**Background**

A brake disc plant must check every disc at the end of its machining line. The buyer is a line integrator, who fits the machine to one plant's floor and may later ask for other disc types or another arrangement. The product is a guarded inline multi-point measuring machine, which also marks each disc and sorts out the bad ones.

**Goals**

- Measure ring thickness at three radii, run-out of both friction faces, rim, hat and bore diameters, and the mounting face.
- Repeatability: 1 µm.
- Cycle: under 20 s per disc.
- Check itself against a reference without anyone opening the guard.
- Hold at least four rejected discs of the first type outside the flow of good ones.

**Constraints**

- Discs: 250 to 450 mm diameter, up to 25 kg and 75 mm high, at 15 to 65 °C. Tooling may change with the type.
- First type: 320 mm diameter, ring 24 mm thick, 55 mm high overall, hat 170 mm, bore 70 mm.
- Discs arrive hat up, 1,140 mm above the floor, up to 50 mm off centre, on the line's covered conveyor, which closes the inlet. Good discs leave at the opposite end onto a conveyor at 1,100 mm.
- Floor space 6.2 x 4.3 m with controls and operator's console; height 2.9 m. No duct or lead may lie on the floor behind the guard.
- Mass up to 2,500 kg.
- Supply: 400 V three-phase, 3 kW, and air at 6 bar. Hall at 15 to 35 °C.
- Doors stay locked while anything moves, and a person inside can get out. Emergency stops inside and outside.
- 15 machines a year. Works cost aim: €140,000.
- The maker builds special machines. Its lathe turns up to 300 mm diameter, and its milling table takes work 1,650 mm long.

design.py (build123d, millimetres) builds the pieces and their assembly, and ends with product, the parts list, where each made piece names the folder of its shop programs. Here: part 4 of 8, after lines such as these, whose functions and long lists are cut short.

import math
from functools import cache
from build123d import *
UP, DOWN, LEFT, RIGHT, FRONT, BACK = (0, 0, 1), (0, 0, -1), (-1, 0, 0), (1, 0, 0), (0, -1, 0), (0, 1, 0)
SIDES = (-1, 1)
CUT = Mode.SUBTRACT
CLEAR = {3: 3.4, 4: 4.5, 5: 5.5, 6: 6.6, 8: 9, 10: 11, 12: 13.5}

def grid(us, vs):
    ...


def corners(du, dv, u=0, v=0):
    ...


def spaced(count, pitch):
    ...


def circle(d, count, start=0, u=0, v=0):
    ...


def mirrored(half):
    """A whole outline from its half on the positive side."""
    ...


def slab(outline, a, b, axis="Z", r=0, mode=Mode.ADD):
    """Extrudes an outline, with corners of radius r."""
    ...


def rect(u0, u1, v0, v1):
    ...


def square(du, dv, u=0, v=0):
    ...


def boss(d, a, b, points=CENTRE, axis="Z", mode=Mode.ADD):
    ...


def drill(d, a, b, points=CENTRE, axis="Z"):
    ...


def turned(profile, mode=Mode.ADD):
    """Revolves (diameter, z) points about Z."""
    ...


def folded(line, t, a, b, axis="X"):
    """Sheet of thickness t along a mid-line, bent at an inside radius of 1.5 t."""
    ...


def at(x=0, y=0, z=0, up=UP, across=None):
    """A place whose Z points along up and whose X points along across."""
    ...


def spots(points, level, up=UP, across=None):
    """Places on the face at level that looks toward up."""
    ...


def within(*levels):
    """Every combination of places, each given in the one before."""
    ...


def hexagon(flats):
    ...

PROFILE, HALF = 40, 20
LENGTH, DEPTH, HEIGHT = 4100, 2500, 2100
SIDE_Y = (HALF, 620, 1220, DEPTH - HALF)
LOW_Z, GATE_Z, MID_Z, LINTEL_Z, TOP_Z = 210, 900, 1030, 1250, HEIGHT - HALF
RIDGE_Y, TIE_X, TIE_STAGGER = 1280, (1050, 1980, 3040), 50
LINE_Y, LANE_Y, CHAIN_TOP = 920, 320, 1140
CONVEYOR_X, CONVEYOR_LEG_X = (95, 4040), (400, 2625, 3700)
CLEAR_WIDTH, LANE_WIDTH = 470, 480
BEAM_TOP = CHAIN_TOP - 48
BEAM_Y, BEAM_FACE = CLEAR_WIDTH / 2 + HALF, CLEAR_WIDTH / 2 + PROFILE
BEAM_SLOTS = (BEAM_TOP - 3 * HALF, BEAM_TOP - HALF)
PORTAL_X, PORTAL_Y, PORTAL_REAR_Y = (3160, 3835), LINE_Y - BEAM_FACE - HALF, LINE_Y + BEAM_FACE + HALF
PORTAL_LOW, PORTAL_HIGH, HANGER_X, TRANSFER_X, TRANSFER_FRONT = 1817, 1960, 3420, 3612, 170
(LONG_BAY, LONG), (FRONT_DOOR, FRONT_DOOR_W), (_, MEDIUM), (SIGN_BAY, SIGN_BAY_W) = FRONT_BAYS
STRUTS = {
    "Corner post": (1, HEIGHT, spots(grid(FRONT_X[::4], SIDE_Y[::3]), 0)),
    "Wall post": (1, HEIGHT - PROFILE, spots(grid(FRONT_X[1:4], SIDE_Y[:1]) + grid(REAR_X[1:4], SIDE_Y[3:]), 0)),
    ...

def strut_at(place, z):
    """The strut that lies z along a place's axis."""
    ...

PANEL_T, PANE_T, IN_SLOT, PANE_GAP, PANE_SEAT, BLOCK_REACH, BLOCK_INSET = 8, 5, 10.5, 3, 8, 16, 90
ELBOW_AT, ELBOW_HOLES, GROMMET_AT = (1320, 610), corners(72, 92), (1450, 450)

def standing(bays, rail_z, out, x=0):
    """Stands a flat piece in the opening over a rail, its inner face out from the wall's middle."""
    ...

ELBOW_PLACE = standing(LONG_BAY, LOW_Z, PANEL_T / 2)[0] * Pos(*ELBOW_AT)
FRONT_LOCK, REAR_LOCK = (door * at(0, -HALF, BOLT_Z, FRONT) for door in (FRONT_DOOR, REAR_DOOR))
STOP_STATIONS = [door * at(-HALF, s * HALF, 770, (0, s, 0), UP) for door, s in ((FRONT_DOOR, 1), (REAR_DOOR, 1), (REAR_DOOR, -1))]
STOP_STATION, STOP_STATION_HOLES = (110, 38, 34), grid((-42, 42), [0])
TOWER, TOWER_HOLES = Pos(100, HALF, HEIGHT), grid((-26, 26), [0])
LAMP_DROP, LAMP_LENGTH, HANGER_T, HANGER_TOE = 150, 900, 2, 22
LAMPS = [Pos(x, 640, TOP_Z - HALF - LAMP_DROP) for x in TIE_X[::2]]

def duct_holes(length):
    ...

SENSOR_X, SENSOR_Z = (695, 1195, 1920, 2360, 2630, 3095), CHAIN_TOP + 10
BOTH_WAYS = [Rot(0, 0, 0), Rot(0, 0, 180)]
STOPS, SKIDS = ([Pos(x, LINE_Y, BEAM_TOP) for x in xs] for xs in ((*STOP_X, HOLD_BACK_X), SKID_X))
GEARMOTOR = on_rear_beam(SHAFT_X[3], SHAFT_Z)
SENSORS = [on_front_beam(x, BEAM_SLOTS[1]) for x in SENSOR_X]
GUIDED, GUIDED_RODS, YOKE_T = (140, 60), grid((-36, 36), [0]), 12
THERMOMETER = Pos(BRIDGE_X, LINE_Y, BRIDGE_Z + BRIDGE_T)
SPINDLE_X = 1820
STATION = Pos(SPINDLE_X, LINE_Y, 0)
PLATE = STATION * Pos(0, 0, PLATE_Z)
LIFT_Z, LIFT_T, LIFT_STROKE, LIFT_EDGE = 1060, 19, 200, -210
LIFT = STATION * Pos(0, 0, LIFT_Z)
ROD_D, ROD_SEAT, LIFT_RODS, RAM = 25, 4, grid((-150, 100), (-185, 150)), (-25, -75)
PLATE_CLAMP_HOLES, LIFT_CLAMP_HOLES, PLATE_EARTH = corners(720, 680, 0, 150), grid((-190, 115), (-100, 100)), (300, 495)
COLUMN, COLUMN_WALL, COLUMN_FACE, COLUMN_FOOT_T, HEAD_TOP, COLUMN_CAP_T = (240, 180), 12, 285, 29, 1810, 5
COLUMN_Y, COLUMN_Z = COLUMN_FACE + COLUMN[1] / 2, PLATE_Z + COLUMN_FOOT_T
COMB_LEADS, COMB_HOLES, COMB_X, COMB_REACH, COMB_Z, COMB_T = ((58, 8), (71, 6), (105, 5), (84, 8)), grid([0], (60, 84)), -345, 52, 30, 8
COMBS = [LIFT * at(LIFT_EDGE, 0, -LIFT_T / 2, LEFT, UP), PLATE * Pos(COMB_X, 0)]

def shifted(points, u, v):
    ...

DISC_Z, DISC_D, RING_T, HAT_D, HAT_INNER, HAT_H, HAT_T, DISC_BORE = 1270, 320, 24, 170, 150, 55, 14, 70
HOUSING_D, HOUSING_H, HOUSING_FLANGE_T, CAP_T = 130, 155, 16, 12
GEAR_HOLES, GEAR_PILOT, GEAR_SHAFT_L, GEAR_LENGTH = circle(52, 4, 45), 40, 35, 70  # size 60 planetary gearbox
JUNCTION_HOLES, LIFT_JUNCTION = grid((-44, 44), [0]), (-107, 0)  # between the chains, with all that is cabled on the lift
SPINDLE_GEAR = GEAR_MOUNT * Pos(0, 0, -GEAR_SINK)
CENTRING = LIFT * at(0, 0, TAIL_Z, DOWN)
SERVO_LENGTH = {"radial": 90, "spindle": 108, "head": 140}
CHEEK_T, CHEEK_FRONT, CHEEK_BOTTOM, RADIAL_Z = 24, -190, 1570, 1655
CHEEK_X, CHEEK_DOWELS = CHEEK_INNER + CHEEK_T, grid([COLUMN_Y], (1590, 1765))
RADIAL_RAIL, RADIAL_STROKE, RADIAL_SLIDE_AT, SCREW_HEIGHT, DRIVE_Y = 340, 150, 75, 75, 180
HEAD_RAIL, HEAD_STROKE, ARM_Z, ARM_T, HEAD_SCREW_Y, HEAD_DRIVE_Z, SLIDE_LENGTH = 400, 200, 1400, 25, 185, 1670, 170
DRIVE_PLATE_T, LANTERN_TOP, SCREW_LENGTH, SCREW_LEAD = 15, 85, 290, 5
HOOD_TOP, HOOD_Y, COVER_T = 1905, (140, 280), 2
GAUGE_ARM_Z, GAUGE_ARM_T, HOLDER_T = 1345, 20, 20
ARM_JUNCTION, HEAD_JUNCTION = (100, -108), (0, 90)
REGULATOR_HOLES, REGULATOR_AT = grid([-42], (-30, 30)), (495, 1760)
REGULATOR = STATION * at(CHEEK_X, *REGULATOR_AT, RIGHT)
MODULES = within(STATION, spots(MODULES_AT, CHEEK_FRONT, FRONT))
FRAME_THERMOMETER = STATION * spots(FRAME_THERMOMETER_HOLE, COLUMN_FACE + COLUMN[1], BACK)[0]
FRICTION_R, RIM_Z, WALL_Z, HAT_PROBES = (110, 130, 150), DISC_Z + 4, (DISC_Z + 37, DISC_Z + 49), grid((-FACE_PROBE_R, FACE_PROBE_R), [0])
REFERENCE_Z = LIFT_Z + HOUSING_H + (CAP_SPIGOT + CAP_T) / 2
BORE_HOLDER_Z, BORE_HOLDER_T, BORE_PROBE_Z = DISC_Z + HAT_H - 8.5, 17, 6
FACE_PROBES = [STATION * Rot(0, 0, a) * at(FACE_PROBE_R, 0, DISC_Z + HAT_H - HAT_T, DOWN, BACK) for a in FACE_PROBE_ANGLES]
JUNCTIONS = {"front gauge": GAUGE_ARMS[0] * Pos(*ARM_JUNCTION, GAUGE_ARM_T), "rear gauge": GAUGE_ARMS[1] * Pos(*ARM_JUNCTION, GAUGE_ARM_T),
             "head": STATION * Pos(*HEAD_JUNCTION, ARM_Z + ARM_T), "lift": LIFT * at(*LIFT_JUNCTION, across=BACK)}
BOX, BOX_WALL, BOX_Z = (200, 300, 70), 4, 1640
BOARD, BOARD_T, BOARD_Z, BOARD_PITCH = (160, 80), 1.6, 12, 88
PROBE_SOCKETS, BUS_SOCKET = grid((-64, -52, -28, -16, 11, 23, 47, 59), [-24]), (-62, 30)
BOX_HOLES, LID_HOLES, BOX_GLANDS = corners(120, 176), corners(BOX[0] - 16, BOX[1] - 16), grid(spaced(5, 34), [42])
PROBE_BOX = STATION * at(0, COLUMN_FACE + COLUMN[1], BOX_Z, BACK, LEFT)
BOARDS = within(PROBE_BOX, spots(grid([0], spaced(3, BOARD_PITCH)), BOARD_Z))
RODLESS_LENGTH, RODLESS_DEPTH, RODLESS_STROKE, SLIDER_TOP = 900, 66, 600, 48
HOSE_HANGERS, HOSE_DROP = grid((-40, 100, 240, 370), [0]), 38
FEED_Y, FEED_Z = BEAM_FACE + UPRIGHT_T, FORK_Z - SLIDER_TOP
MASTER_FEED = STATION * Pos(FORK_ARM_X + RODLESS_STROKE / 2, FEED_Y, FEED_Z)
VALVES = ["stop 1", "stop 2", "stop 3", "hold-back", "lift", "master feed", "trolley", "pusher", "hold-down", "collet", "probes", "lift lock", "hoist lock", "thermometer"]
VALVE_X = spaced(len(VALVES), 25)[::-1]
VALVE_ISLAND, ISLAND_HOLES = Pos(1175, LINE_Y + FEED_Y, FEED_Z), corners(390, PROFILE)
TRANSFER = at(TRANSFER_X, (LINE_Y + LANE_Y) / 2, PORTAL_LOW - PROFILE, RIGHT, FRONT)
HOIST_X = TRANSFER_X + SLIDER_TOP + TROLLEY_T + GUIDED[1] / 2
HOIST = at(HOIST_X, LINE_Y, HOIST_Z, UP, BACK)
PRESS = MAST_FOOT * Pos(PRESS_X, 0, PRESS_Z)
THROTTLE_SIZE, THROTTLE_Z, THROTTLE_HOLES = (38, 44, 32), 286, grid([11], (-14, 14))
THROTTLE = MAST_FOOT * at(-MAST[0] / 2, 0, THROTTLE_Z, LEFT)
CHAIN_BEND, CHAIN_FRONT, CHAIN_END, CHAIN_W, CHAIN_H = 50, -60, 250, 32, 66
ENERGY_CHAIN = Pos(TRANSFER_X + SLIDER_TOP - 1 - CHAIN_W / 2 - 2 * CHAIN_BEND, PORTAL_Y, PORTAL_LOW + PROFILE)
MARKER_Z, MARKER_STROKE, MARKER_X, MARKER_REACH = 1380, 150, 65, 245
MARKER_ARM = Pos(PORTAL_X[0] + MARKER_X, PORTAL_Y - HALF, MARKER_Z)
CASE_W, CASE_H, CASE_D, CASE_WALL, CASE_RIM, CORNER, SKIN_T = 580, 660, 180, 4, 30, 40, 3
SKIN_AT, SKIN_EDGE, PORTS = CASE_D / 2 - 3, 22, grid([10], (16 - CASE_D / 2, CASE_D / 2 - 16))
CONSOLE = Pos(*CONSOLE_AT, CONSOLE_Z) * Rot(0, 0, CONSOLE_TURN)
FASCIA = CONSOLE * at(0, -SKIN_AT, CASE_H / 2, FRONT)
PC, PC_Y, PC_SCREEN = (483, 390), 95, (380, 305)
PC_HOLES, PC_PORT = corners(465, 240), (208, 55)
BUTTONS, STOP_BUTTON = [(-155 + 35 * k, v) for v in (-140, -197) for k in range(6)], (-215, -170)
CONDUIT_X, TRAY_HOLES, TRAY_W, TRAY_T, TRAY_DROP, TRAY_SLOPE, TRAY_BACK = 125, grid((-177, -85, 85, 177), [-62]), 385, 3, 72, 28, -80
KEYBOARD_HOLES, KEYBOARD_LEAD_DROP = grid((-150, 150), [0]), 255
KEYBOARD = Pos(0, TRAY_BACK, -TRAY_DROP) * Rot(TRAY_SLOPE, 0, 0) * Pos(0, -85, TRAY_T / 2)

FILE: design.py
def case_skin():
    slab(square(CASE_W - 2 * SKIN_EDGE - 0.2, CASE_H - 2 * SKIN_EDGE - 0.2), -SKIN_T, 0)
    for u, v in corners(CASE_W, CASE_H):
        slab(square(2 * CORNER + 0.4, 2 * CORNER + 0.4, u, v), -SKIN_T, 0, mode=CUT)


def make_fascia():
    with BuildPart() as part:
        case_skin()
        slab(square(446, 356, 0, PC_Y), -SKIN_T, 0, r=2, mode=CUT)
        drill(5, -SKIN_T, 0, shifted(PC_HOLES, 0, PC_Y))
        drill(22.5, -SKIN_T, 0, [*BUTTONS, STOP_BUTTON])  # IEC 60947-5-1
    return part.part


def make_case_back():
    with BuildPart() as part:
        case_skin()
    return part.part


def make_panel_pc():
    with BuildPart() as part:
        slab(square(*PC), 0, 8, r=4)
        slab(square(440, 350), -100, 0, r=4)
        slab(square(*PC_SCREEN, 0, 5), 3, 8, mode=CUT)
        slab(square(26, 44, -208, -165), 8, 11, r=8)
        drill(CLEAR[5], 0, 8, PC_HOLES)
        drill(22, 0, 8, [PC_PORT])
    return part.part


def make_port_cap():
    with BuildPart() as part:
        turned([(0, -7), (22, -7), (22, 0), (34, 0), (34, 14), (28, 18), (0, 18)])
    return part.part


def make_lead_bush():
    with BuildPart() as part:
        turned([(5, -7), (15, -7), (16.1, -5), (16.1, 0), (20, 0), (18, 3), (5, 3)])
    return part.part


@cache
def make_button(kind):
    with BuildPart() as part:
        slab(rect(-15, 15, -15, 30), 0, 2, r=2)
        boss(22, -45, 0)
        boss(28, 2, 5 if kind == "blank" else 11)
        if kind == "selector":
            slab(square(7, 26), 11, 26, r=2)
        if kind == "key":
            slab(square(2.5, 20), 11, 36)
    return part.part


def make_stop_button():
    with BuildPart() as part:
        turned([(0, -45), (22, -45), (22, 1), (30, 1), (30, 18), (40, 20), (40, 28), (30, 33), (0, 34)])
    return part.part


def make_conduit_fitting():
    with BuildPart() as part:
        turned([(42, -14), (50, -14), (50, 0), (64, 0), (64, 10), (60, 10), (60, 40), (49, 40), (49, 5), (42, 5)])
    return part.part


def make_keyboard_tray():
    slope = math.radians(TRAY_SLOPE)
    lip = (TRAY_BACK - 160 * math.cos(slope), -TRAY_DROP - 160 * math.sin(slope))
    with BuildPart() as part:
        folded([(-53, -TRAY_T / 2), (TRAY_BACK, -TRAY_T / 2), (TRAY_BACK, -TRAY_DROP), lip], TRAY_T, -TRAY_W / 2, TRAY_W / 2)
        drill(CLEAR[6], -TRAY_T, 0, TRAY_HOLES)
        drill(10, TRAY_BACK - TRAY_T, TRAY_BACK + TRAY_T, shifted(KEYBOARD_HOLES, 0, -TRAY_DROP / 3), "Y")
        with Locations(*within(KEYBOARD, spots(KEYBOARD_HOLES, 0))):
            Cylinder(CLEAR[4] / 2, 4 * TRAY_T, mode=CUT)
    return part.part


def make_keyboard():
    with BuildPart() as part:
        slab(square(374, 139), 0, 14, r=6)
        with BuildSketch(Plane((-42, 0, 14))):
            with GridLocations(18, 20, 15, 6):
                Rectangle(14, 15)
        extrude(amount=4)
        slab(square(64, 60, 140, -10), 13, 14, mode=CUT)
        drill(4, 0, 10, KEYBOARD_HOLES)
    return part.part


# ---------------------------------------------------------------- Cabinets
# A cabinet's back lies at z = 0, toward the guard

CABINET_H, CABINET_D, CABINET_WALL, CONTROL_W, AIR_W, CABINET_Y, CABINET_X = 1950, 500, 2, 1200, 500, 1380, -20
AIR_CABINET = at(CABINET_X, CABINET_Y + AIR_W / 2, 0, LEFT, FRONT)
CONTROL_CABINET = at(CABINET_X, CABINET_Y + AIR_W + 3 + CONTROL_W / 2, 0, LEFT, FRONT)
BACK_PLATE_Z, BACK_PLATE_T, BACK_PLATE_HOLES = 25, 4, corners(1000, 1300, 0, 1100)
BACK_PLATE_CLEAR = 10  # ISO 273 coarse for M8: the cabinet's studs are welded in
BACK_PLATE = CONTROL_CABINET * Pos(0, 0, BACK_PLATE_Z + BACK_PLATE_T)
DIN_Y, DIN_LENGTH, DIN_HOLES = 1000, 650, grid((-315, 315), [0])
DIN_RAIL = BACK_PLATE * Pos(200, DIN_Y)
DRIVERS, DRIVER_HOLES = grid((-440, -360, -280, -200), [DIN_Y]), grid([0], (-90, 90))
AIR_UNIT_HOLES, AIR_UNIT_Y, KNUCKLE_Y = grid((-110, 110), [0]), 900, (350, 1700)
AIR_UNIT = AIR_CABINET * Pos(0, AIR_UNIT_Y, BACK_PLATE_Z)
# The covered tray runs close behind the machine, clear of the rear aisle, into the cabinets' common plinth. A divider parts signals from power
TRAY_Y, TRAY_SIZE, TRAY_LENGTH, TRAY_WALL, TRAY_LIP, TRAY_DIVIDER = 1650, (300, 60), 3900, 1.5, 15, 44
TRAY_COVER_L, TRAY_COVER_T, TRAY_COVER_CLEAR, TRAY_WINDOW = 780, 3, 6, (60, 264)
TRAY_COVER_X = [TRAY_LENGTH / 2 + x for x in spaced(TRAY_LENGTH // TRAY_COVER_L, TRAY_COVER_L)]
TRAY_COVER_HOLES = corners(TRAY_COVER_L - 120, TRAY_SIZE[0] - TRAY_LIP - 2)
TRAY_NUTS = [p for x in TRAY_COVER_X for p in shifted(TRAY_COVER_HOLES, x, 0)]
GLAND_AT, SWITCH_AT, PLATE_STUD_AT, TRAY_STUD_AT, STUD_Z, STUD_Y = (-135, 60), (1400, 300), (460, 1320), (160, 35), 400, (190, 250, 400)
CABINETS = {"control": (CONTROL_CABINET, CONTROL_W), "air": (AIR_CABINET, AIR_W)}
GLANDS = [place * Pos(*GLAND_AT, CABINET_D) for place, _ in CABINETS.values()]
MAIN_SWITCH, CABLE_TRAY = CONTROL_CABINET * at(-CONTROL_W / 2, *SWITCH_AT, LEFT), Pos(CABINET_X, TRAY_Y, 0)
TRAY_COVERS = within(CABLE_TRAY, spots(grid(TRAY_COVER_X, [0]), TRAY_SIZE[1]))
# Earth lugs: in the slots of guard and conveyor, on the station plate, and on studs through back plate and tray
SLOT_LUGS = [at(HALF, SIDE_Y[2] + HALF, 120, BACK, UP), at(CONVEYOR_LEG_X[0], LINE_Y + BEAM_FACE, 120, BACK, UP)]
STATION_LUG, PLATE_LUG = PLATE * Pos(*PLATE_EARTH), BACK_PLATE * at(*PLATE_STUD_AT, across=LEFT)
TRAY_LUG = CABLE_TRAY * spots([TRAY_STUD_AT], -(TRAY_SIZE[0] + TRAY_WALL) / 2, FRONT, DOWN)[0]
# Devices on the rail: place along it, width, height, depth
DEVICES = {"Circuit breaker": (-275, 54, 85, 75), "Power supply": (-205, 70, 125, 125), "Contactor": (-140, 45, 80, 90), "Motor starter": (-44, 45, 100, 100),
           "Safety relay": (5, 45, 100, 115), "Controller": (113, 160, 120, 80), "Terminal block": (250, 100, 60, 45)}
SECOND_CONTACTOR = 48


def eye_holes(width):
    return corners(width - 70, CABINET_D - 70, 0, CABINET_D / 2)


def door_pin(width):
    return 8 - width / 2, CABINET_D + 30


def enclosure(width, studs, side):
    """On the given side its plinth opens into its neighbour's."""
    slab(rect(-width / 2, width / 2, 0, CABINET_H), 0, CABINET_D)
    slab(rect(CABINET_WALL - width / 2, width / 2 - CABINET_WALL, CABINET_WALL, CABINET_H - CABINET_WALL), CABINET_WALL, CABINET_D - CABINET_WALL, mode=CUT)
    slab(rect(25 - width / 2, width / 2 - 25, 125, CABINET_H - 25), CABINET_WALL, CABINET_D, mode=CUT)
    slab(rect(4, 80, 40, 340), side * (width / 2 - CABINET_WALL), side * width / 2, "X", r=8, mode=CUT)
    boss(20, 0, BACK_PLATE_Z, studs)
    drill(8, 8, BACK_PLATE_Z, studs)
    boss(30, CABINET_H - 25, CABINET_H, eye_holes(width), "Y")
    drill(12, CABINET_H - 22, CABINET_H, eye_holes(width), "Y")
    drill(CLEAR[12], 0, CABINET_WALL, eye_holes(width), "Y")  # M12 floor anchors
    drill(25.5, CABINET_D - CABINET_WALL, CABINET_D, [GLAND_AT])
    boss(8, -width / 2, 18 - width / 2, grid(STUD_Y[:2], [STUD_Z]), "X")  # earth studs
    u, v = door_pin(width)
    for level in KNUCKLE_Y:
        slab(rect(u - 8, u + 8, CABINET_D, v), level - 40, level, "Y")
        boss(16, level - 40, level, [(u, v)], "Y")
        boss(7, level, level + 30, [(u, v)], "Y")


def make_control_cabinet():
    with BuildPart() as part:
        enclosure(CONTROL_W, BACK_PLATE_HOLES, 1)
        drill(22.5, -CONTROL_W / 2, CABINET_WALL - CONTROL_W / 2, [SWITCH_AT], "X")
    return part.part


def make_air_cabinet():
    with BuildPart() as part:
        enclosure(AIR_W, shifted(AIR_UNIT_HOLES, 0, AIR_UNIT_Y), -1)
        slab(square(TRAY_SIZE[0] - 8, TRAY_SIZE[1] - 8, AIR_CABINET.position.Y - TRAY_Y, TRAY_SIZE[1] / 2), 0, CABINET_WALL, r=8, mode=CUT)  # the tray closes it
    return part.part


def make_cabinet_door(width):
    pin = shifted([door_pin(width)], 0, -CABINET_D)[0]
    with BuildPart() as part:
        slab(rect(20 - width / 2, width / 2 - 3, 103, CABINET_H - 3), 0, 22)
        slab(rect(22 - width / 2, width / 2 - 5, 105, CABINET_H - 5), 0, 20, mode=CUT)
        for level in KNUCKLE_Y:
            slab(rect(pin[0], pin[0] + 40, 22, pin[1]), level, level + 40, "Y")
            boss(16, level, level + 40, [pin], "Y")
            drill(7.1, level, level + 32, [pin], "Y")
        slab(square(30, 180, width / 2 - 50, 1050), 22, 40, r=8)  # the swing handle's cam lock is left off
        boss(8, 4, 20, [(90 - width / 2, STUD_Y[2])])
    return part.part


def make_main_switch():
    with BuildPart() as part:
        slab(square(60, 60), -60 - CABINET_WALL, -CABINET_WALL, r=4)
        boss(22, -CABINET_WALL, 10)
    return part.part


def make_switch_handle():
    with BuildPart() as part:
        slab(square(66, 66), 0, 6, r=6)
        boss(56, 6, 20)
        slab(square(14, 64), 20, 38, r=5)
        drill(22, 0, 11)
    return part.part


def make_cable_gland():
    with BuildPart() as part:
        turned([(0, -10), (25, -10), (25, 0), (28, 0), (28, 20), (20, 28), (0, 28)])
        slab(hexagon(30), 0, 6)
        drill(12, -10, 28)
    return part.part


@cache
def make_earth_lug():
    with BuildPart() as part:
        slab(rect(-8, 8, -8, 20), 0, 2, r=6)
        boss(7, 14, 30, [(0, 3.6)], "Y")
        drill(8.4, 0, 2)
    return part.part


def make_eye_bolt():
    with BuildPart() as part:  # DIN 580 M12
        boss(12, -20, 0)
        boss(30, 0, 8)
        with Locations(at(0, 0, 28, FRONT)):
            Torus(21, 6)
    return part.part


def make_back_plate():
    with BuildPart() as part:
        slab(square(1060, 1360, 0, 1100), -BACK_PLATE_T, 0, r=5)
        drill(BACK_PLATE_CLEAR, -BACK_PLATE_T, 0, BACK_PLATE_HOLES)
        drill(CLEAR[8], -BACK_PLATE_T, 0, [PLATE_STUD_AT])
        drill(4, -BACK_PLATE_T, 0, shifted(DIN_HOLES, 200, DIN_Y) + [p for driver in DRIVERS for p in shifted(DRIVER_HOLES, *driver)])
    return part.part


def make_din_rail():
    with BuildPart() as part:  # IEC 60715, 35 x 7.5
        slab(mirrored([(13.5, 0), (13.5, 6.5), (17.5, 6.5), (17.5, 7.5), (12.5, 7.5), (12.5, 1)]), -DIN_LENGTH / 2, DIN_LENGTH / 2, "X")
        drill(CLEAR[4], 0, 1, DIN_HOLES)
    return part.part


def make_device(name):
    _, width, height, depth = DEVICES[name]
    with BuildPart() as part:
        slab(mirrored([(height / 2, 4), (height / 2, depth - 18), (22, depth - 18), (22, depth)]), -width / 2, width / 2, "X")
        slab(mirrored([(16, 4), (16, 6.5), (17.5, 6.5), (17.5, 7.5)]), -width / 2, width / 2, "X", mode=CUT)
    return part.part


def make_servo_driver():
    with BuildPart() as part:
        slab(square(55, 200), 0, 4, r=3)
        slab(square(55, 160), 4, 150)
        for x in spaced(6, 8):
            slab(square(3, 160, x), 10, 45, mode=CUT)
        drill(CLEAR[4], 0, 4, DRIVER_HOLES)
    return part.part


def make_air_unit():
    with BuildPart() as part:
        slab(square(250, 50), 0, 4, r=4)
        slab(square(186, 62), 4, 66, r=5)
        boss(48, -140, 85, [(0, 36)], "Y")
        boss(40, 66, 80)
        drill(CLEAR[8], 0, 4, AIR_UNIT_HOLES)
    return part.part


def make_cable_tray():
    (width, height), middle = TRAY_SIZE, TRAY_WALL / 2
    with BuildPart() as part:
        folded(mirrored([(width / 2 - TRAY_LIP, height - middle), (width / 2, height - middle), (width / 2, middle)]), TRAY_WALL, 0, TRAY_LENGTH)
        slab(rect(TRAY_DIVIDER - middle, TRAY_DIVIDER + middle, middle, height - 5), 0, TRAY_LENGTH, "X")
        boss(8, height - 6, height - middle, TRAY_NUTS)
        drill(5, height - 6, height, TRAY_NUTS)
        drill(CLEAR[8], -width, 0, [TRAY_STUD_AT], "Y")
        drill(CLEAR[8], 0, TRAY_WALL, duct_holes(TRAY_LENGTH))  # M8 floor anchors
    return part.part


def make_tray_cover():
    with BuildPart() as part:
        slab(square(TRAY_COVER_L - 2, TRAY_SIZE[0] + 10), 0, TRAY_COVER_T, r=5)
        slab(square(*TRAY_WINDOW), 0, TRAY_COVER_T, r=6, mode=CUT)
        drill(TRAY_COVER_CLEAR, 0, TRAY_COVER_T, TRAY_COVER_HOLES)
    return part.part


def make_tray_edging():
    """A rubber channel round the window through which the leads drop."""
    around = lambda more: square(*(v + 2 * more for v in TRAY_WINDOW))
    with BuildPart() as part:
        slab(around(2.5), -1.5, 0, r=8.5)
        slab(around(0), 0, TRAY_COVER_T, r=6)
        slab(around(2.5), TRAY_COVER_T, TRAY_COVER_T + 1.5, r=8.5)
        slab(around(-1.5), -1.5, TRAY_COVER_T + 1.5, r=4.5, mode=CUT)
    return part.part



BLACK_LEAD, GREY_LEAD, HOSE, POWER_LEAD, ENCODER_LEAD = "black rubber", "#8d9096 plastic", "#3f6fd0 plastic", "#f0782a plastic", "#4fae58 plastic"
EARTH_LEAD, PROBE_LEAD_D, HOSE_D, TRUNK_D = "#b5c832 plastic", 3.5, 6, 8
HOSE_Y, HOSE_Z, HOSE_PITCH = LINE_Y + CLEAR_WIDTH / 2 - 7, BEAM_TOP - 2 * PROFILE - 14, 7
BEHIND_COLUMN, OVER_HEAD, COMB_LINE = COLUMN_FACE + COLUMN[1] + BOX[2] + 20, HEAD_TOP + 10, LIFT_EDGE - COMB_Z
SIGNAL_LANES, POWER_LANES, OVER_TRAY = iter(range(-124, TRAY_DIVIDER - 4, 9)), iter(range(TRAY_DIVIDER + 7, 128, 8)), 120


def lead(d, finish, *route, bend=4):
    """A cable along corner points, bent at so many diameters. A body's name stands before the points that it carries; between bodies it hangs free."""
    runs, through = [("frame", [])], []
    for item in route:
        if isinstance(item, str):
            runs.append((item, []))
        elif runs[-1][1][-1:] != [Vector(item)]:
            runs[-1][1].append(Vector(item))
    for body, points in runs:
        legs = [b - a for a, b in zip(points, points[1:])]
        room = [leg.length * (0.95 if k in (0, len(legs) - 1) else 0.49) for k, leg in enumerate(legs)]
        cuts = [0, *[min(bend * d * math.tan(math.radians(a.get_angle(b)) / 2), *room[k:k + 2]) for k, (a, b) in enumerate(zip(legs, legs[1:]))], 0]
        for k, leg in enumerate(legs):
            way = leg.normalized()
            through += [[body, [round(v, 1) for v in point], [round(v, 3) for v in way]] for point in (points[k] + way * cuts[k], points[k + 1] - way * cuts[k + 1])]
    return {"d": d, "finish": finish, "through": through}


def on(place, *points):
    return [tuple((place * Pos(*point)).position) for point in points]


def terminal(device, u=0, side=-1, out=60):
    """A terminal on the lower or upper face of a device on the rail, or of a servo driver by its number."""
    if isinstance(device, int):
        return on(BACK_PLATE * Pos(*DRIVERS[device]), (u, side * 80, out))[0]
    along, _, height, depth = DEVICES[device]
    return on(DIN_RAIL, (along + u, side * height / 2, min(out, depth - 30)))[0]


def through_tray(x, y, lanes):
    """From over the floor at x, y through the nearest window into the next lane of the tray, and along it into the plinth."""
    lane, side = next(lanes), TRAY_Y + math.copysign(TRAY_SIZE[0] / 2, y - TRAY_Y)
    window = min((cover.position.X for cover in TRAY_COVERS), key=lambda middle: abs(middle - x))
    above = [(x, y), *[(x, side)] * (abs(side - y) > 80), (window, TRAY_Y + lane)]
    return [*[(*p, OVER_TRAY) for p in above], (window, TRAY_Y + lane, 12), (CABINET_X - 180 - lane, TRAY_Y + lane, 12)]

def up_to(x, end):
    return [(x, end[1], 12), (x, end[1], 200), (*end[:2], DIN_Y - 220), end]


def to_cabinet(x, y, device, u=0, lanes=SIGNAL_LANES):
    route = through_tray(x, y, lanes)
    return [*route, *up_to(route[-1][0], terminal(device, u))]


def through_combs(y):
    return [*on(COMBS[0], (-COMB_REACH - 2, y, COMB_Z)), "frame", *on(COMBS[1], (-35, y, COMB_Z))]


def under_hood(x):
    return on(STATION, (x, 0, OVER_HEAD), (x, HOOD_Y[0] - 50, HEAD_TOP - 10), (x, HOOD_Y[0] + 50, HEAD_TOP - 10), (x, HOOD_Y[1] - 20, OVER_HEAD), (x, BEHIND_COLUMN, OVER_HEAD))


def probe_leads():
    """Each air probe's lead is a twin of cable and hose, drawn as one"""
    leads, arm_z = [], GAUGE_ARM_Z + GAUGE_ARM_T + 14
    over_arm = lambda k: [(16 + 4 * k, -70, arm_z - 9), (70 + 10 * k, -70, arm_z), (70 + 10 * k, ARM_JUNCTION[1] + 14, arm_z)]
    up_the_spine = lambda k: [(16 + 4 * k, -220, arm_z - 9), *over_arm(k)]
    front = [[(0, -r, DISC_Z + RING_T + 75), (0, -r, arm_z + 16), *over_arm(k)] for k, r in enumerate(FRICTION_R)]
    front += [[(0, -r, DISC_Z - 75), (0, -r, DISC_Z - 92), (16 + 4 * k, -220, DISC_Z - 92), *up_the_spine(k)] for k, r in enumerate(FRICTION_R, 4)]
    rim, *rear = [[(0, -r, z), (0, -r - out, z), (12 + 2 * k, -r - out, GAUGE_ARM_Z + 10), *up_the_spine(3 - k)]
                  for k, (r, z, out) in enumerate([(DISC_D / 2 + 88.4, RIM_Z, 17), (HOUSING_D / 2 + 122, REFERENCE_Z, 38), *[(HAT_D / 2 + 122, z, 24) for z in WALL_Z]])]
    for body, turn, routes in zip(("front gauge", "rear gauge"), BOTH_WAYS, (front, rear)):
        leads += [lead(PROBE_LEAD_D, BLACK_LEAD, body, *on(STATION * turn, *route)) for route in (*routes, rim)]
    top = ARM_Z + ARM_T + 22
    upward = [[(x, 0, DISC_Z + HAT_H + 122)] for x, _ in HAT_PROBES] + [[(*a, BORE_HOLDER_Z + BORE_PROBE_Z + 18), (*a, DISC_Z + 85), (*b, ARM_Z - 15)] for a, b in zip(circle(29.4, 4), circle(18, 4))]
    for route, x in zip(upward, (-30, 30, 18, 6, -18, -6)):
        leads.append(lead(PROBE_LEAD_D, BLACK_LEAD, "head", *on(STATION, *route, (*route[-1][:2], top + 25), (x, HEAD_JUNCTION[1], top + 25), (x, HEAD_JUNCTION[1], top))))
    for k, (probe, round_housing) in enumerate(zip(FACE_PROBES, ([(-65, 62)], [], [(45, -80), (-70, -80)]))):
        tail = on(probe, (32, 0, 64), (50, 0, 64))
        socket = (LIFT_JUNCTION[0], 20 - 20 * k)
        leads.append(lead(PROBE_LEAD_D, BLACK_LEAD, "lift", *tail, (*tail[1][:2], LIFT_Z + 42), *on(LIFT, *[(*p, 42) for p in (*round_housing, socket)], (*socket, 22))))
    gland = lambda k: on(PROBE_BOX, *[(BOX_GLANDS[k][0], -BOX[1] / 2 - drop, BOX_GLANDS[k][1]) for drop in (80, -8)])
    cores_to = [(0, 0, PROBE_SOCKETS[:7]), (1, 1, PROBE_SOCKETS[:6]), (3, 2, PROBE_SOCKETS[:3]), (4, 2, PROBE_SOCKETS[4:]), *[(2, board, [BUS_SOCKET]) for board in range(3)]]
    leads += [lead(2, GREY_LEAD, gland(k)[1], *on(BOARDS[board], (*socket, 30), (*socket, BOARD_T))) for k, board, sockets in cores_to for socket in sockets]
    down_the_back = lambda x: under_hood(x) + on(STATION, (x, BEHIND_COLUMN, BOX_Z - BOX[1] / 2 - 80))
    trunk_y = COMB_LEADS[3][0]
    return leads + [
        lead(TRUNK_D, GREY_LEAD, "front gauge", *on(STATION, (138, -108, arm_z), (163, -108, arm_z), (163, -165, arm_z), (215, -165, arm_z), (215, -165, arm_z + 60)),
             "frame", *on(STATION, (185, -240, HEAD_TOP - 90), (185, -240, HEAD_TOP - 50), (110, -150, OVER_HEAD)), *down_the_back(110), *gland(0)),
        lead(TRUNK_D, GREY_LEAD, "head", *on(STATION, (0, 76, top - 8), (0, 45, top - 8), (0, 45, top + 50)), "frame", *on(STATION, (95, -60, HEAD_TOP - 30), (95, -60, OVER_HEAD)), *down_the_back(95), *gland(1)),
        lead(TRUNK_D, GREY_LEAD, "rear gauge", *on(STATION, (-138, 108, arm_z), (-163, 108, arm_z), (-163, 55, arm_z), (-230, 55, arm_z), (-230, 55, arm_z - 30)),
             "frame", *on(STATION, (-230, 450, arm_z - 60), (-230, 507, arm_z - 20), (-68, 507, arm_z - 20)), *gland(4)[1:]),
        lead(TRUNK_D, GREY_LEAD, "lift", *on(LIFT, (LIFT_JUNCTION[0], 38, 16), (LIFT_JUNCTION[0], trunk_y, 16), (COMB_LINE, trunk_y, 16)),
             *through_combs(trunk_y), *on(PLATE, (-450, trunk_y, COMB_Z), (-450, 220, COMB_Z), (-340, 300, 5), (-340, 520, 5), (-200, 520, 5), (-200, 520, 90), (-34, 507, 200)), *gland(3)[1:]),
        lead(TRUNK_D, GREY_LEAD, gland(2)[1], *on(PLATE, (0, 507, 200), (0, BEHIND_COLUMN, 80)), *to_cabinet(SPINDLE_X, LINE_Y + BEHIND_COLUMN, "Controller", -60)),
    ]


def off_the_lift(y, *terminal_and_lanes):
    return [*through_combs(y), *on(PLATE, (-470 - y / 2, y, COMB_Z)), *to_cabinet(SPINDLE_X - 470 - y / 2, LINE_Y + y, *terminal_and_lanes)]


def servo_leads():
    y, d = COMB_LEADS[2]
    leads = [lead(d, ENCODER_LEAD, "lift", *on(LIFT, (0, 50, -30), (0, y, -30), (COMB_LINE, y, -30)), *off_the_lift(y, "Controller", -45))]
    for s, (y, d), finish, lanes in zip(SIDES, COMB_LEADS, (POWER_LEAD, ENCODER_LEAD), (POWER_LANES, SIGNAL_LANES)):
        v, z = 9 * s, GEAR_LENGTH + SERVO_LENGTH["spindle"] - 15
        leads.append(lead(d, finish, "lift", *on(SPINDLE_GEAR, (v, 40, z), (v, y, z)), *on(LIFT, (COMB_LINE, y, z)), *off_the_lift(y, 0, v, lanes)))
        z = HEAD_DRIVE_Z + LANTERN_TOP + SERVO_LENGTH["head"] - 15
        leads.append(lead(d, finish, *on(STATION, (v, HEAD_SCREW_Y + 40, z), (v, HOOD_Y[1], z), (v - 40, COLUMN_Y, OVER_HEAD), (v - 40, BEHIND_COLUMN, OVER_HEAD)), *to_cabinet(SPINDLE_X + v - 40, LINE_Y + BEHIND_COLUMN, 1, v, lanes)))
        y = DRIVE_Y + LANTERN_TOP + SERVO_LENGTH["radial"] - 15
        loop = [(150, y - 70, 1590), (250, y - 170, 1500), (280, y + 40, 1470), (280, y + 110, 1560), (150, y + 170, 1590)] if s > 0 else [(150, y + 170, RADIAL_Z + v)]
        for driver, side in enumerate(SIDES, 2):
            route = [(CHEEK_X + SCREW_HEIGHT - 40, y, RADIAL_Z + v), (150, y, RADIAL_Z + v), *loop, (135 + v, BEHIND_COLUMN, 1540)]
            leads.append(lead(d, finish, *on(STATION, *[(side * a, b, c) for a, b, c in route]), *to_cabinet(SPINDLE_X + side * (135 + v), LINE_Y + BEHIND_COLUMN, driver, v, lanes), bend=6 + 2 * s))
    return leads


def from_valve(name, outlet, x):
    """From outlet 0 or 1 of a valve of the island, along the rear beam to x."""
    k = VALVES.index(name)
    u, z, back = VALVE_X[k], HOSE_Z - HOSE_PITCH * (2 * k + outlet), 115 + 12 * outlet
    start = on(VALVE_ISLAND, (u, 85, 30 * outlet - 15), (u, back, 30 * outlet - 15), (u, back, z - FEED_Z))
    return [*start, (start[0][0], HOSE_Y, z), (x, HOSE_Y, z)], z


def up_the_portal(n, z):
    """Number n of the bundle, from the rear beam up the post. Up to 1 they end at the rodless cylinder; the others pass the energy chain."""
    x, behind, side, level = TRANSFER_X - 30 + HOSE_PITCH * n, PORTAL_REAR_Y + HALF + 22, ENERGY_CHAIN.position.X, PORTAL_LOW + 38 + 8 * n - 112 * (n < 2)
    route = [(side - 30, behind, z), (x, behind, z), (x, behind, level), (side, behind, level)]
    if n == 1:
        under, end = RODLESS_DEPTH - 1 + HOSE_DROP, RODLESS_LENGTH / 2 - 12
        return [*route, (side, LINE_Y, level), (side, LINE_Y - 100, TRANSFER.position.Z - under), *on(TRANSFER, (-110, under, 0), (end, under, 0), (end, RODLESS_DEPTH, 0))]
    if n < 1:
        along, face = (12 - RODLESS_LENGTH / 2, -35) if n == 0 else (0, -33)
        port = on(TRANSFER, (along, PORTAL_LOW - PROFILE - level, face))[0]
        return [*route, (side, *port[1:]), port]
    return [*route, *on(ENERGY_CHAIN * Pos(0, 0, 8 * n - 2), *[(CHAIN_BEND + u, CHAIN_FRONT + v) for u, v in circle(2.165 * CHAIN_BEND, 8, 202.5)[:4]], (2 * CHAIN_BEND, CHAIN_FRONT)),
            "trolley", *[(side + 2 * CHAIN_BEND, LINE_Y + v, level) for v in (-45, 85 + HOSE_PITCH * n)], (HOIST_X, LINE_Y + 85 + HOSE_PITCH * n, level - 40)]


def hoist_port(n, z):
    return on(HOIST, (85 + HOSE_PITCH * n, 0, z), (GUIDED[0] / 2, 0, z))


def hold_down_port(z):
    return ["pusher", *on(PRESS, (150, 200, 125), (90, 200, z), (90, 0, z), (22, 0, z))]


def switch_leads():
    """One lead from the island's inputs to each cylinder's pair of end switches."""
    z, post = HOSE_Z + 8, ENERGY_CHAIN.position.X - 30
    tails = [on(stop, (45, 0, z - BEAM_TOP), (45, 0, -45), (23, 0, -45)) for stop in STOPS]
    tails += [on(STATION, (445, 0, z), (445, 0, 480), (200, RAM[1] - 12, 480), (RAM[0] + 35, RAM[1] - 12, 480)), on(MASTER_FEED, (0, 33, z - FEED_Z), (0, 33, -33))]
    tails += [[(post, LINE_Y + BEAM_FACE, z), *up_the_portal(-1, z)], [(post, LINE_Y + BEAM_FACE, z), *up_the_portal(6, z), *hoist_port(6, 100)]]
    leads = [lead(4, BLACK_LEAD, "trolley", *hoist_port(6, 70)[::-1], hoist_port(6, 0)[0], *hold_down_port(150))]
    for k, tail in enumerate(tails):
        plug, lane = on(VALVE_ISLAND, (VALVE_X[k], 50, -33))[0], HOSE_Y - 7 - 4.5 * k
        leads.append(lead(4, BLACK_LEAD, plug, (*plug[:2], z), (plug[0], lane, z), (tail[0][0], lane, z), *tail))
    return leads


def air_hoses():
    routes, portal = [], ENERGY_CHAIN.position.X - 30
    for s in (0, 1):
        for name, stop in zip(VALVES, STOPS):
            start, z = from_valve(name, s, stop.position.X + 16 * s - 8)
            routes.append([*start, *on(stop * Pos(16 * s - 8, 0), (0, 55, z - BEAM_TOP), (0, 55, -12 - 30 * s), (0, 23, -12 - 30 * s))])
        port = on(MASTER_FEED, ((2 * s - 1) * (RODLESS_LENGTH / 2 - 25), 45, -35))[0]
        start, z = from_valve("master feed", s, port[0])
        routes.append([*start, (*port[:2], z), port])
        for k, name in enumerate(("trolley", "pusher", "hold-down")):
            n = 2 * k + s
            start, z = from_valve(name, s, portal)
            inlet = on(THROTTLE, (190, 8 - 16 * s, 16), (THROTTLE_SIZE[0] / 2, 8 - 16 * s, 16))
            routes.append([*start, *up_the_portal(n, z), *([], hoist_port(n, 45 + 135 * s), [hoist_port(n, 0)[0], "pusher", *inlet])[k]])
        routes.append(["pusher", *on(THROTTLE, *[(0, 8 - 16 * s, THROTTLE_SIZE[2] + out) for out in (0, 30)]), *on(PRESS, (52, 0, 125 + 50 * s), (22, 0, 125 + 50 * s))])
    for k, (name, outlet, height) in enumerate((("lift", 0, 310), ("lift", 1, 600), ("lift lock", 0, 670))):
        start, z = from_valve(name, outlet, SPINDLE_X + 415 + 10 * k)
        routes.append([*start, (*start[-1][:2], 520), *on(STATION * Pos(*RAM), (75 + 10 * k, 0, 520), (75 + 10 * k, 0, height), (37.5, 0, height))])
    start, z = from_valve("hoist lock", 0, portal)
    routes.append([*start, *up_the_portal(7, z), *hoist_port(7, 15)])
    start, z = from_valve("collet", 0, SPINDLE_X - 450)
    routes.append([*start, *on(STATION, (-450, HOSE_Y - LINE_Y, 480), (-200, 0, 480), (-150, 0, 480)), *on(STATION, (0, 0, 480), (0, 0, 620)), "lift", *on(CENTRING, (0, 0, 95), (0, 0, 75))])
    start, z = from_valve("probes", 0, SPINDLE_X + 168)
    routes.append([*start, *on(STATION, (168, REGULATOR_AT[0], z)), *on(REGULATOR, (0, -20, 23))])
    routes.append([*on(REGULATOR, (20, 0, 23), (90, 0, 23)), *under_hood(80)[::-1], *on(STATION, (80, -270, OVER_HEAD)), *on(MODULES[1], (15, 27, 80), (15, 27, 46))])
    routes += [[*on(MODULES[1], (-15, v, 46), (-15, v, 95)), *on(MODULES[0], (-30, v - 25, 125), (-20, v / 2 - 140, 110)), *on(MODULES[2], (-15, v, 85), (-15, v, 46))] for v in (27, 0)]
    routes.append([*on(MODULES[2], (15, -27, 46), (15, -27, 75), (15, -60, 75)), "front gauge", *on(JUNCTIONS["front gauge"], (-85, -130, 14), (-65, 0, 14), (-38, 0, 14))])
    inlet, outlet = (on(AIR_UNIT, (s * 93, 0, 35), (-s * GLAND_AT[0], 0, 35), (-s * GLAND_AT[0], low - AIR_UNIT_Y, 35)) for s, low in zip(SIDES, (GLAND_AT[1], 200)))
    island = on(VALVE_ISLAND, (VALVE_X[0] + 11.5, 50, 0), (265, 50, 0), (265, 290, -150))
    return [lead(HOSE_D, HOSE, *route, bend=8) for route in routes] + [lead(10, HOSE, *inlet, *on(GLANDS[1], (0, 0, 28))), lead(10, HOSE, *island, *through_tray(*island[-1][:2], SIGNAL_LANES), *outlet[::-1])]


def down_the_post(k, device, u):
    x, y = PROFILE + 14 + 8 * k, SIDE_Y[2]
    return [(x, y, TOP_Z - 90), (x, y, 150), (x + 60, y + 70, OVER_TRAY), *to_cabinet(x + 70 + 10 * k, y + 140, device, u)]


def field_leads():
    leads = [lead(5, BLACK_LEAD, *on(a, (15, -27, 46), (15, -27, 85)), *on(b, (15, 0, 85), (15, 0, 46)), bend=8) for a, b in ((MODULES[0], MODULES[1]), (MODULES[1], MODULES[3]), (MODULES[3], MODULES[2]))]
    leads.append(lead(6, BLACK_LEAD, *on(MODULES[0], (-15, 27, 46), (-15, 27, 75)), *on(STATION, (-85, -265, OVER_HEAD)), *under_hood(-85), *to_cabinet(SPINDLE_X - 85, LINE_Y + BEHIND_COLUMN, "Controller", -30)))
    for k, sensor in enumerate(SENSORS):
        z, plug = HOSE_Z + 6 - 5 * k, on(VALVE_ISLAND, (VALVE_X[-1 - k // 2] + 10 * (k % 2) - 5, 50, -33))[0]
        tail = on(sensor, *[(0, SENSOR_Z - BEAM_SLOTS[1], out) for out in (32, 52)])
        leads.append(lead(4, BLACK_LEAD, *tail, (*tail[1][:2], z), (plug[0], tail[1][1], z), (*plug[:2], z), plug))
    plug = on(VALVE_ISLAND, (-85, 70, -33))[0]
    leads.append(lead(8, BLACK_LEAD, plug, *to_cabinet(*plug[:2], "Controller", -15)))
    # The thermometer's lead and hoses share one conduit.
    leads += [lead(HOSE_D, HOSE, *on(THERMOMETER, (-45, -30, z), (-45, -55, z), (-45, -55, v), (95, -55, v), (95, 50, 165), (55, 50, 165))) for z, v in ((165, 80), (20, 70))]
    leads.append(lead(28, BLACK_LEAD, *on(THERMOMETER, (50, 30, 165), (50, 120, 165), (-40, 330, 215), (70, 320, -340)), *on(VALVE_ISLAND, (-335, 55, -232), (-335, 55, 0), (VALVE_X[-1] - 11.5, 55, 0)), bend=3.2))
    tail, plug = on(FRAME_THERMOMETER, (0, 0, 20), (0, 0, 40)), on(VALVE_ISLAND, (VALVE_X[8], 70, -33))[0]
    x, z = SPINDLE_X - COLUMN[0] / 2 - 10, HOSE_Z + 16
    leads.append(lead(4, BLACK_LEAD, *tail, (*tail[1][:2], z), (x, tail[1][1], z), (x, plug[1], z), (*plug[:2], z), plug))
    box = on(GEARMOTOR, (40, -170, 185))[0]
    leads.append(lead(9, BLACK_LEAD, box, *to_cabinet(*box[:2], "Motor starter", 0, POWER_LANES)))
    grommet = standing(LONG_BAY, LOW_Z, 0)[0] * Pos(*GROMMET_AT)
    x = grommet.position.X
    leads.append(lead(6, BLACK_LEAD, *on(FRONT_LOCK, (-64, -250, 25), (-64, -330, 25)), *on(grommet, (0, 0, 50), (0, 0, -60)), (x, 80, 310), (x, 1480, 310), *to_cabinet(x, 1480, "Safety relay", -6)))
    tail = on(REAR_LOCK, (-64, -250, 25))[0]
    leads.append(lead(6, BLACK_LEAD, tail, *to_cabinet(*tail[:2], "Safety relay", 6)))
    x, y, z = on(STOP_STATIONS[0], (-STOP_STATION[0] / 2, 0, 22))[0]
    leads.append(lead(5, BLACK_LEAD, (x, y, z), (x, y, 310), (x, 1480, 310), *to_cabinet(x, 1480, "Safety relay", -18)))
    for station, u in zip(STOP_STATIONS[1:], (-12, 18)):
        tail = on(station, (-STOP_STATION[0] / 2, 0, 22), (-600, 0, 22), (-620, 60, 22))
        leads.append(lead(5, BLACK_LEAD, *tail, *to_cabinet(*tail[-1][:2], "Safety relay", u)))
    leads.append(lead(6, GREY_LEAD, *on(TOWER, (0, 17, 10), (0, 60, 10), (0, 100, -HALF), (-38, 160, -HALF)), (PROFILE + 22, SIDE_Y[2], TOP_Z), *down_the_post(1, "Controller", 0)[1:]))
    for k, lamp in enumerate(LAMPS):
        y, z = RIDGE_Y + 8 * k - 4, TOP_Z - PROFILE
        end = on(lamp, (0, LAMP_LENGTH / 2, -20))[0]
        leads.append(lead(6, GREY_LEAD, end, (end[0], y, end[2]), (end[0], y, z), (70, y, z), *down_the_post(2 * k, "Terminal block", 10 * k - 40)))
    # The print head's umbilical and the printer's supply pass under the lintel.
    under_lintel = lambda y: [(LENGTH - 165, y, LINTEL_Z - 56), (LENGTH + 41, y, LINTEL_Z - 56), (LENGTH + 41, y, 1400), (LENGTH + 100, y, 1400)]
    leads.append(lead(20, BLACK_LEAD, "marker", *on(MARKER_ARM, (0, MARKER_REACH, 245), (0, MARKER_REACH, 260)), "frame", (3050, 830, 1735), (2850, 790, 1790), (2850, 740, 1990), (3110, 680, 2040),
                      (3750, 560, 2025), (LENGTH - 165, 480, 2035), *under_lintel(480), bend=7))
    leads.append(lead(8, BLACK_LEAD, *under_lintel(505)[::-1], (LENGTH - 165, 585, LINTEL_Z - 56), (LENGTH - 165, 585, 480), (LENGTH - 165, 700, 480), (3760, 1300, 480), *to_cabinet(3760, 1300, "Terminal block", 10, POWER_LANES)))
    return leads


def console_leads():
    fitting = CONSOLE * Pos(CONDUIT_X, 0)
    (x, y, _), (u, v, _) = on(fitting, (0, 0))[0], on(ELBOW_PLACE, (0, 0, 44))[0]
    leads = [lead(48, BLACK_LEAD, *on(fitting, (0, 0, -5), (0, 0, -200)), (x - 80, y, 450), (x - 80, y, 60), (u, v, 60), *on(ELBOW_PLACE, (0, -20, 44)), bend=3.1)]
    for k, at_fascia in enumerate([STOP_BUTTON, *BUTTONS[:5], *BUTTONS[6:10]]):
        a, b = circle(24, 10)[k]
        leads.append(lead(4, GREY_LEAD, *on(FASCIA, (*at_fascia, -45), (*at_fascia, -70 - 4 * k)), *on(fitting, (a, b, 70), (a, b, -5))))
    leads.append(lead(8, GREY_LEAD, *on(FASCIA, (CONDUIT_X, PC_Y - 175, -SKIN_AT)), *on(fitting, (0, 0, -5))))
    leads.append(lead(4, BLACK_LEAD, *on(CONSOLE * KEYBOARD, (187, 40, 7), (215, 40, 7)), *on(CONSOLE, (170, -90, -200), (90, -90, -KEYBOARD_LEAD_DROP), (0, -90, -KEYBOARD_LEAD_DROP), (0, 0, -KEYBOARD_LEAD_DROP), (0, 0, CASE_H / 2 + PC_Y - 175)), bend=10))
    leads.append(lead(4, BLACK_LEAD, *on(FASCIA * Pos(0, PC_Y, 16) * Pos(*PC_PORT), (0, -17), (4, -125), (42, -125), (6, -16))))  # the cap's lanyard
    for du, device in ((-8, "Controller"), (8, "Safety relay")):
        leads.append(lead(12, GREY_LEAD, *on(ELBOW_PLACE, (du, 0, 40), (du, 0, -70)), (u + du, 86, 310), (u + du, 1500, 310), *to_cabinet(u + du, 1500, device, 16 - 2 * du)))
    return leads


def link(k, a, b):
    """A wire between two terminals; from a lower to an upper one it passes in front of the devices."""
    ends = [terminal(*end) for end in (a, b)]
    bows = [(*point[:2], DIN_Y + end[2] * (115 + 5 * k)) for point, end in zip(ends, (a, b))]
    in_front = [(CABINET_X - 200, *bow[1:]) for bow in bows if a[2] != b[2]]
    return lead(4, GREY_LEAD, ends[0], bows[0], *in_front, bows[1], ends[1])


def cabinet_wiring():
    upper, lower, second = 1, -1, SECOND_CONTACTOR
    links = [
        # Power: both safety contactors in series, then the drivers and the conveyor's starter
        (("Circuit breaker", 15, upper), ("Contactor", -14, upper)), (("Contactor", -14, lower), ("Contactor", second - 14, upper)),
        *[(("Contactor", second - 18 + 5 * k, lower), (k, -20, lower)) for k in range(4)], (("Contactor", second + 4, lower), ("Motor starter", -12, upper)),
        # Supplies
        (("Circuit breaker", -15, upper), ("Power supply", -20, upper)), (("Circuit breaker", 0, upper), ("Terminal block", -40, upper)), (("Power supply", 20, upper), ("Terminal block", -30, upper)),
        (("Terminal block", -10, upper), ("Controller", 50, upper)), (("Terminal block", 10, upper), ("Safety relay", 20, upper)),
        # Safety: a channel to each coil, the loop through both mirror contacts, and two-channel torque-off to each driver
        (("Safety relay", -20, upper), ("Contactor", 0, upper)), (("Safety relay", -15, upper), ("Contactor", second, upper)),
        (("Safety relay", -10, upper), ("Contactor", 14, upper)), (("Contactor", 14, lower), ("Contactor", second + 14, upper)), (("Contactor", second + 14, lower), ("Safety relay", 12, lower)),
        *[(("Safety relay", 5 * k - 5, upper), (k, -15, upper)) for k in range(4)],
        # Control: the starter's coil, the relay's state and the drivers' bus
        (("Controller", 0, upper), ("Motor starter", 12, upper)), (("Controller", 20, upper), ("Safety relay", 15, upper)),
        *[(("Controller", 10 * k - 60, upper), (k, 15, upper)) for k in range(4)],
    ]
    (v, w), wall, breaker = SWITCH_AT, CABINET_WALL - CONTROL_W / 2, terminal("Circuit breaker")
    out, coil = on(MAIN_SWITCH, (0, 0, -60 - CABINET_WALL))[0], on(AIR_UNIT, (60, -31, 35))[0]
    return [link(k, *ends) for k, ends in enumerate(links)] + [
        lead(12, BLACK_LEAD, *on(CONTROL_CABINET, (*GLAND_AT, CABINET_D + 28), (*GLAND_AT, w), (wall + 30, GLAND_AT[1], w), (wall + 30, v - 30, w))),
        lead(10, BLACK_LEAD, out, (out[0], breaker[1], v), (out[0], breaker[1], DIN_Y - 140), (*breaker[:2], DIN_Y - 140), breaker),
        lead(5, BLACK_LEAD, coil, (*coil[:2], 40), (coil[0], CABINET_Y + AIR_W + 50, 40), *up_to(coil[0], terminal("Safety relay", out=30))),  # dump valve
    ]


def earth_leads():
    """From the earth ways of the terminal block: the mains' own core, and a wire to each metal body. Motors and printer are earthed through their leads."""
    tail = lambda lug: on(lug, (0, 30, 3.6), (0, 75, 3.6))
    rising = lambda u: [(*terminal("Terminal block", u)[:2], DIN_Y - 220), terminal("Terminal block", u)]
    stud = lambda place, width, k: on(place, *[(reach - width / 2, STUD_Y[k], STUD_Z) for reach in (18, 80)])
    tails = [tail(lug) for lug in (*SLOT_LUGS, STATION_LUG)] + [tail(TRAY_LUG) + on(TRAY_LUG, (0, 120, 25))]
    routes = [[*start, *to_cabinet(*start[-1][:2], "Terminal block", 20 + 6 * k, POWER_LANES)] for k, start in enumerate(tails)]
    routes += [[*tail(PLATE_LUG), terminal("Terminal block", 35, 1)], [*stud(*CABINETS["control"], 0), *rising(-10)], [*on(GLANDS[0], (0, 0, -10), (0, 0, -80)), *rising(-18)]]
    routes.append([*stud(*CABINETS["air"], 0), *on(AIR_CABINET, (80 - AIR_W / 2, 12, 320)), *up_to(CABINET_X - 320, terminal("Terminal block", 44))])
    routes += [[*stud(place, width, 1), *on(place, (80 - width / 2, STUD_Y[1], CABINET_D - 30)), f"{name} cabinet door", *on(place, *[(90 - width / 2, STUD_Y[2], CABINET_D + w) for w in (-40, 4)])]
               for name, (place, width) in CABINETS.items()]
    return [lead(5, EARTH_LEAD, *route) for route in routes]


# ---------------------------------------------------------------- Fitting

AXIAL, TWISTED, SLID, TOGETHER = "along its own axis", "with a quarter turn", "slid or screwed into a strut beforehand", "with the line before"
FROM_UNDER_LIFT, BEHIND_FASCIA = [(0, 0, -70), (0, 900, 0)], [tuple(Plane(FASCIA).z_dir * -50), (0, 0, CASE_H)]
FROM_UNDER_BEAM = [(0, 0, -130), (0, 900, 0)]
STOP_BODIES = ["stop 1", "stop 2", "stop 3", "hold-back"]
FITTED = []


def fit(name, piece, places, way=UP, body="frame", unit=None):
    """The copies of one line. Notes the way they come from, the body that carries them and the unit that they are built into aside."""
    places = within(places)
    first = len(named(name)) + 1
    FITTED.append({"copies": {f"{name}-{first + k}": place for k, place in enumerate(places)}, "way": way, "body": body, "unit": unit})
    return [place * piece for place in places]


def named(*names):
    return [copy for line in FITTED for copy in line["copies"] if copy.rpartition("-")[0] in names]


def place_of(copy):
    return next(line["copies"][copy] for line in FITTED if copy in line["copies"])


def unit_of(copy):
    return next(line["unit"] for line in FITTED if copy in line["copies"])


def strut_under(copy):
    name, k = strut_at(place_of(copy), -6)
    return f"{name}-{k + 1}"


def bodies():
    found = {"frame": []}
    for line in FITTED:
        for k, copy in enumerate(line["copies"]):
            found.setdefault(line["body"] if isinstance(line["body"], str) else line["body"][k], []).append(copy)
    return found


def axis_of(place):
    return tuple(round(v, 5) + 0 for v in Plane(place).z_dir)


def step(copies, way, travel=2600):
    if isinstance(way, str):
        return {"put": copies, "in_place": way}
    return {"put": copies, "path": way} if isinstance(way, list) else {"put": copies, "from": way, "travel": travel}


def loaded(copy, riders):
    """A strut with its nuts and pane blocks slid in from the far end, and its end screws started."""
    place, length = place_of(copy), STRUTS[copy.rpartition("-")[0]][1]
    along = lambda rider: (place.inverse() * place_of(rider)).position.Z
    slid = [step([rider], axis_of(place), round(length - along(rider)) + 30) for rider in sorted(riders, key=along) if "screw" not in rider]
    screws = [step([rider], axis_of(place_of(rider)), 30) for rider in riders if "screw" in rider]
    return {"group": copy, "steps": [{"put": [copy]}, *slid, *screws]}


def assembly_order(unit_ways):
    """The lines of the assembly in turn. A unit goes in, by its way, after its last line."""
    riders, steps = {}, {None: []}
    for line in FITTED:
        for copy in line["copies"] if line["way"] == SLID else ():
            riders.setdefault(strut_under(copy), []).append(copy)
    lines = [line for line in FITTED if line["way"] != SLID]
    for k, line in enumerate(lines):
        unit, batches = line["unit"], {}
        into = steps.setdefault(unit, [])
        if line["way"] == TOGETHER:
            for earlier, copy in zip(into[-len(line["copies"]):], line["copies"]):
                earlier["put"].append(copy)
        for copy, place in line["copies"].items() if line["way"] != TOGETHER else ():
            way = axis_of(place) if line["way"] == AXIAL else line["way"]
            if copy in riders:
                steps[None].append(loaded(copy, riders[copy]))
                into.append(step(["@" + copy], way))
            elif way == TWISTED:
                foot = place * Pos(0, -PANE_SEAT, 0)
                into.append({**step([copy], axis_of(foot), 30), "turn": {"at": foot.position, "axis": axis_of(foot), "angle": 90}})
            elif line["way"] == AXIAL and (" screw M" in copy or copy.startswith("Nut M")):
                batches.setdefault(way, []).append(copy)
                length = int(copy.rpartition("-")[0].partition("x")[2] or 10)
            else:
                into.append(step([copy], way))
        into += [step(copies, way, length + 16) for way, copies in batches.items()]
        if unit and all(later["unit"] != unit for later in lines[k + 1:]):
            steps[None] += [{"group": unit, "steps": into}, step(["@" + unit], unit_ways[unit])]
    return steps[None]
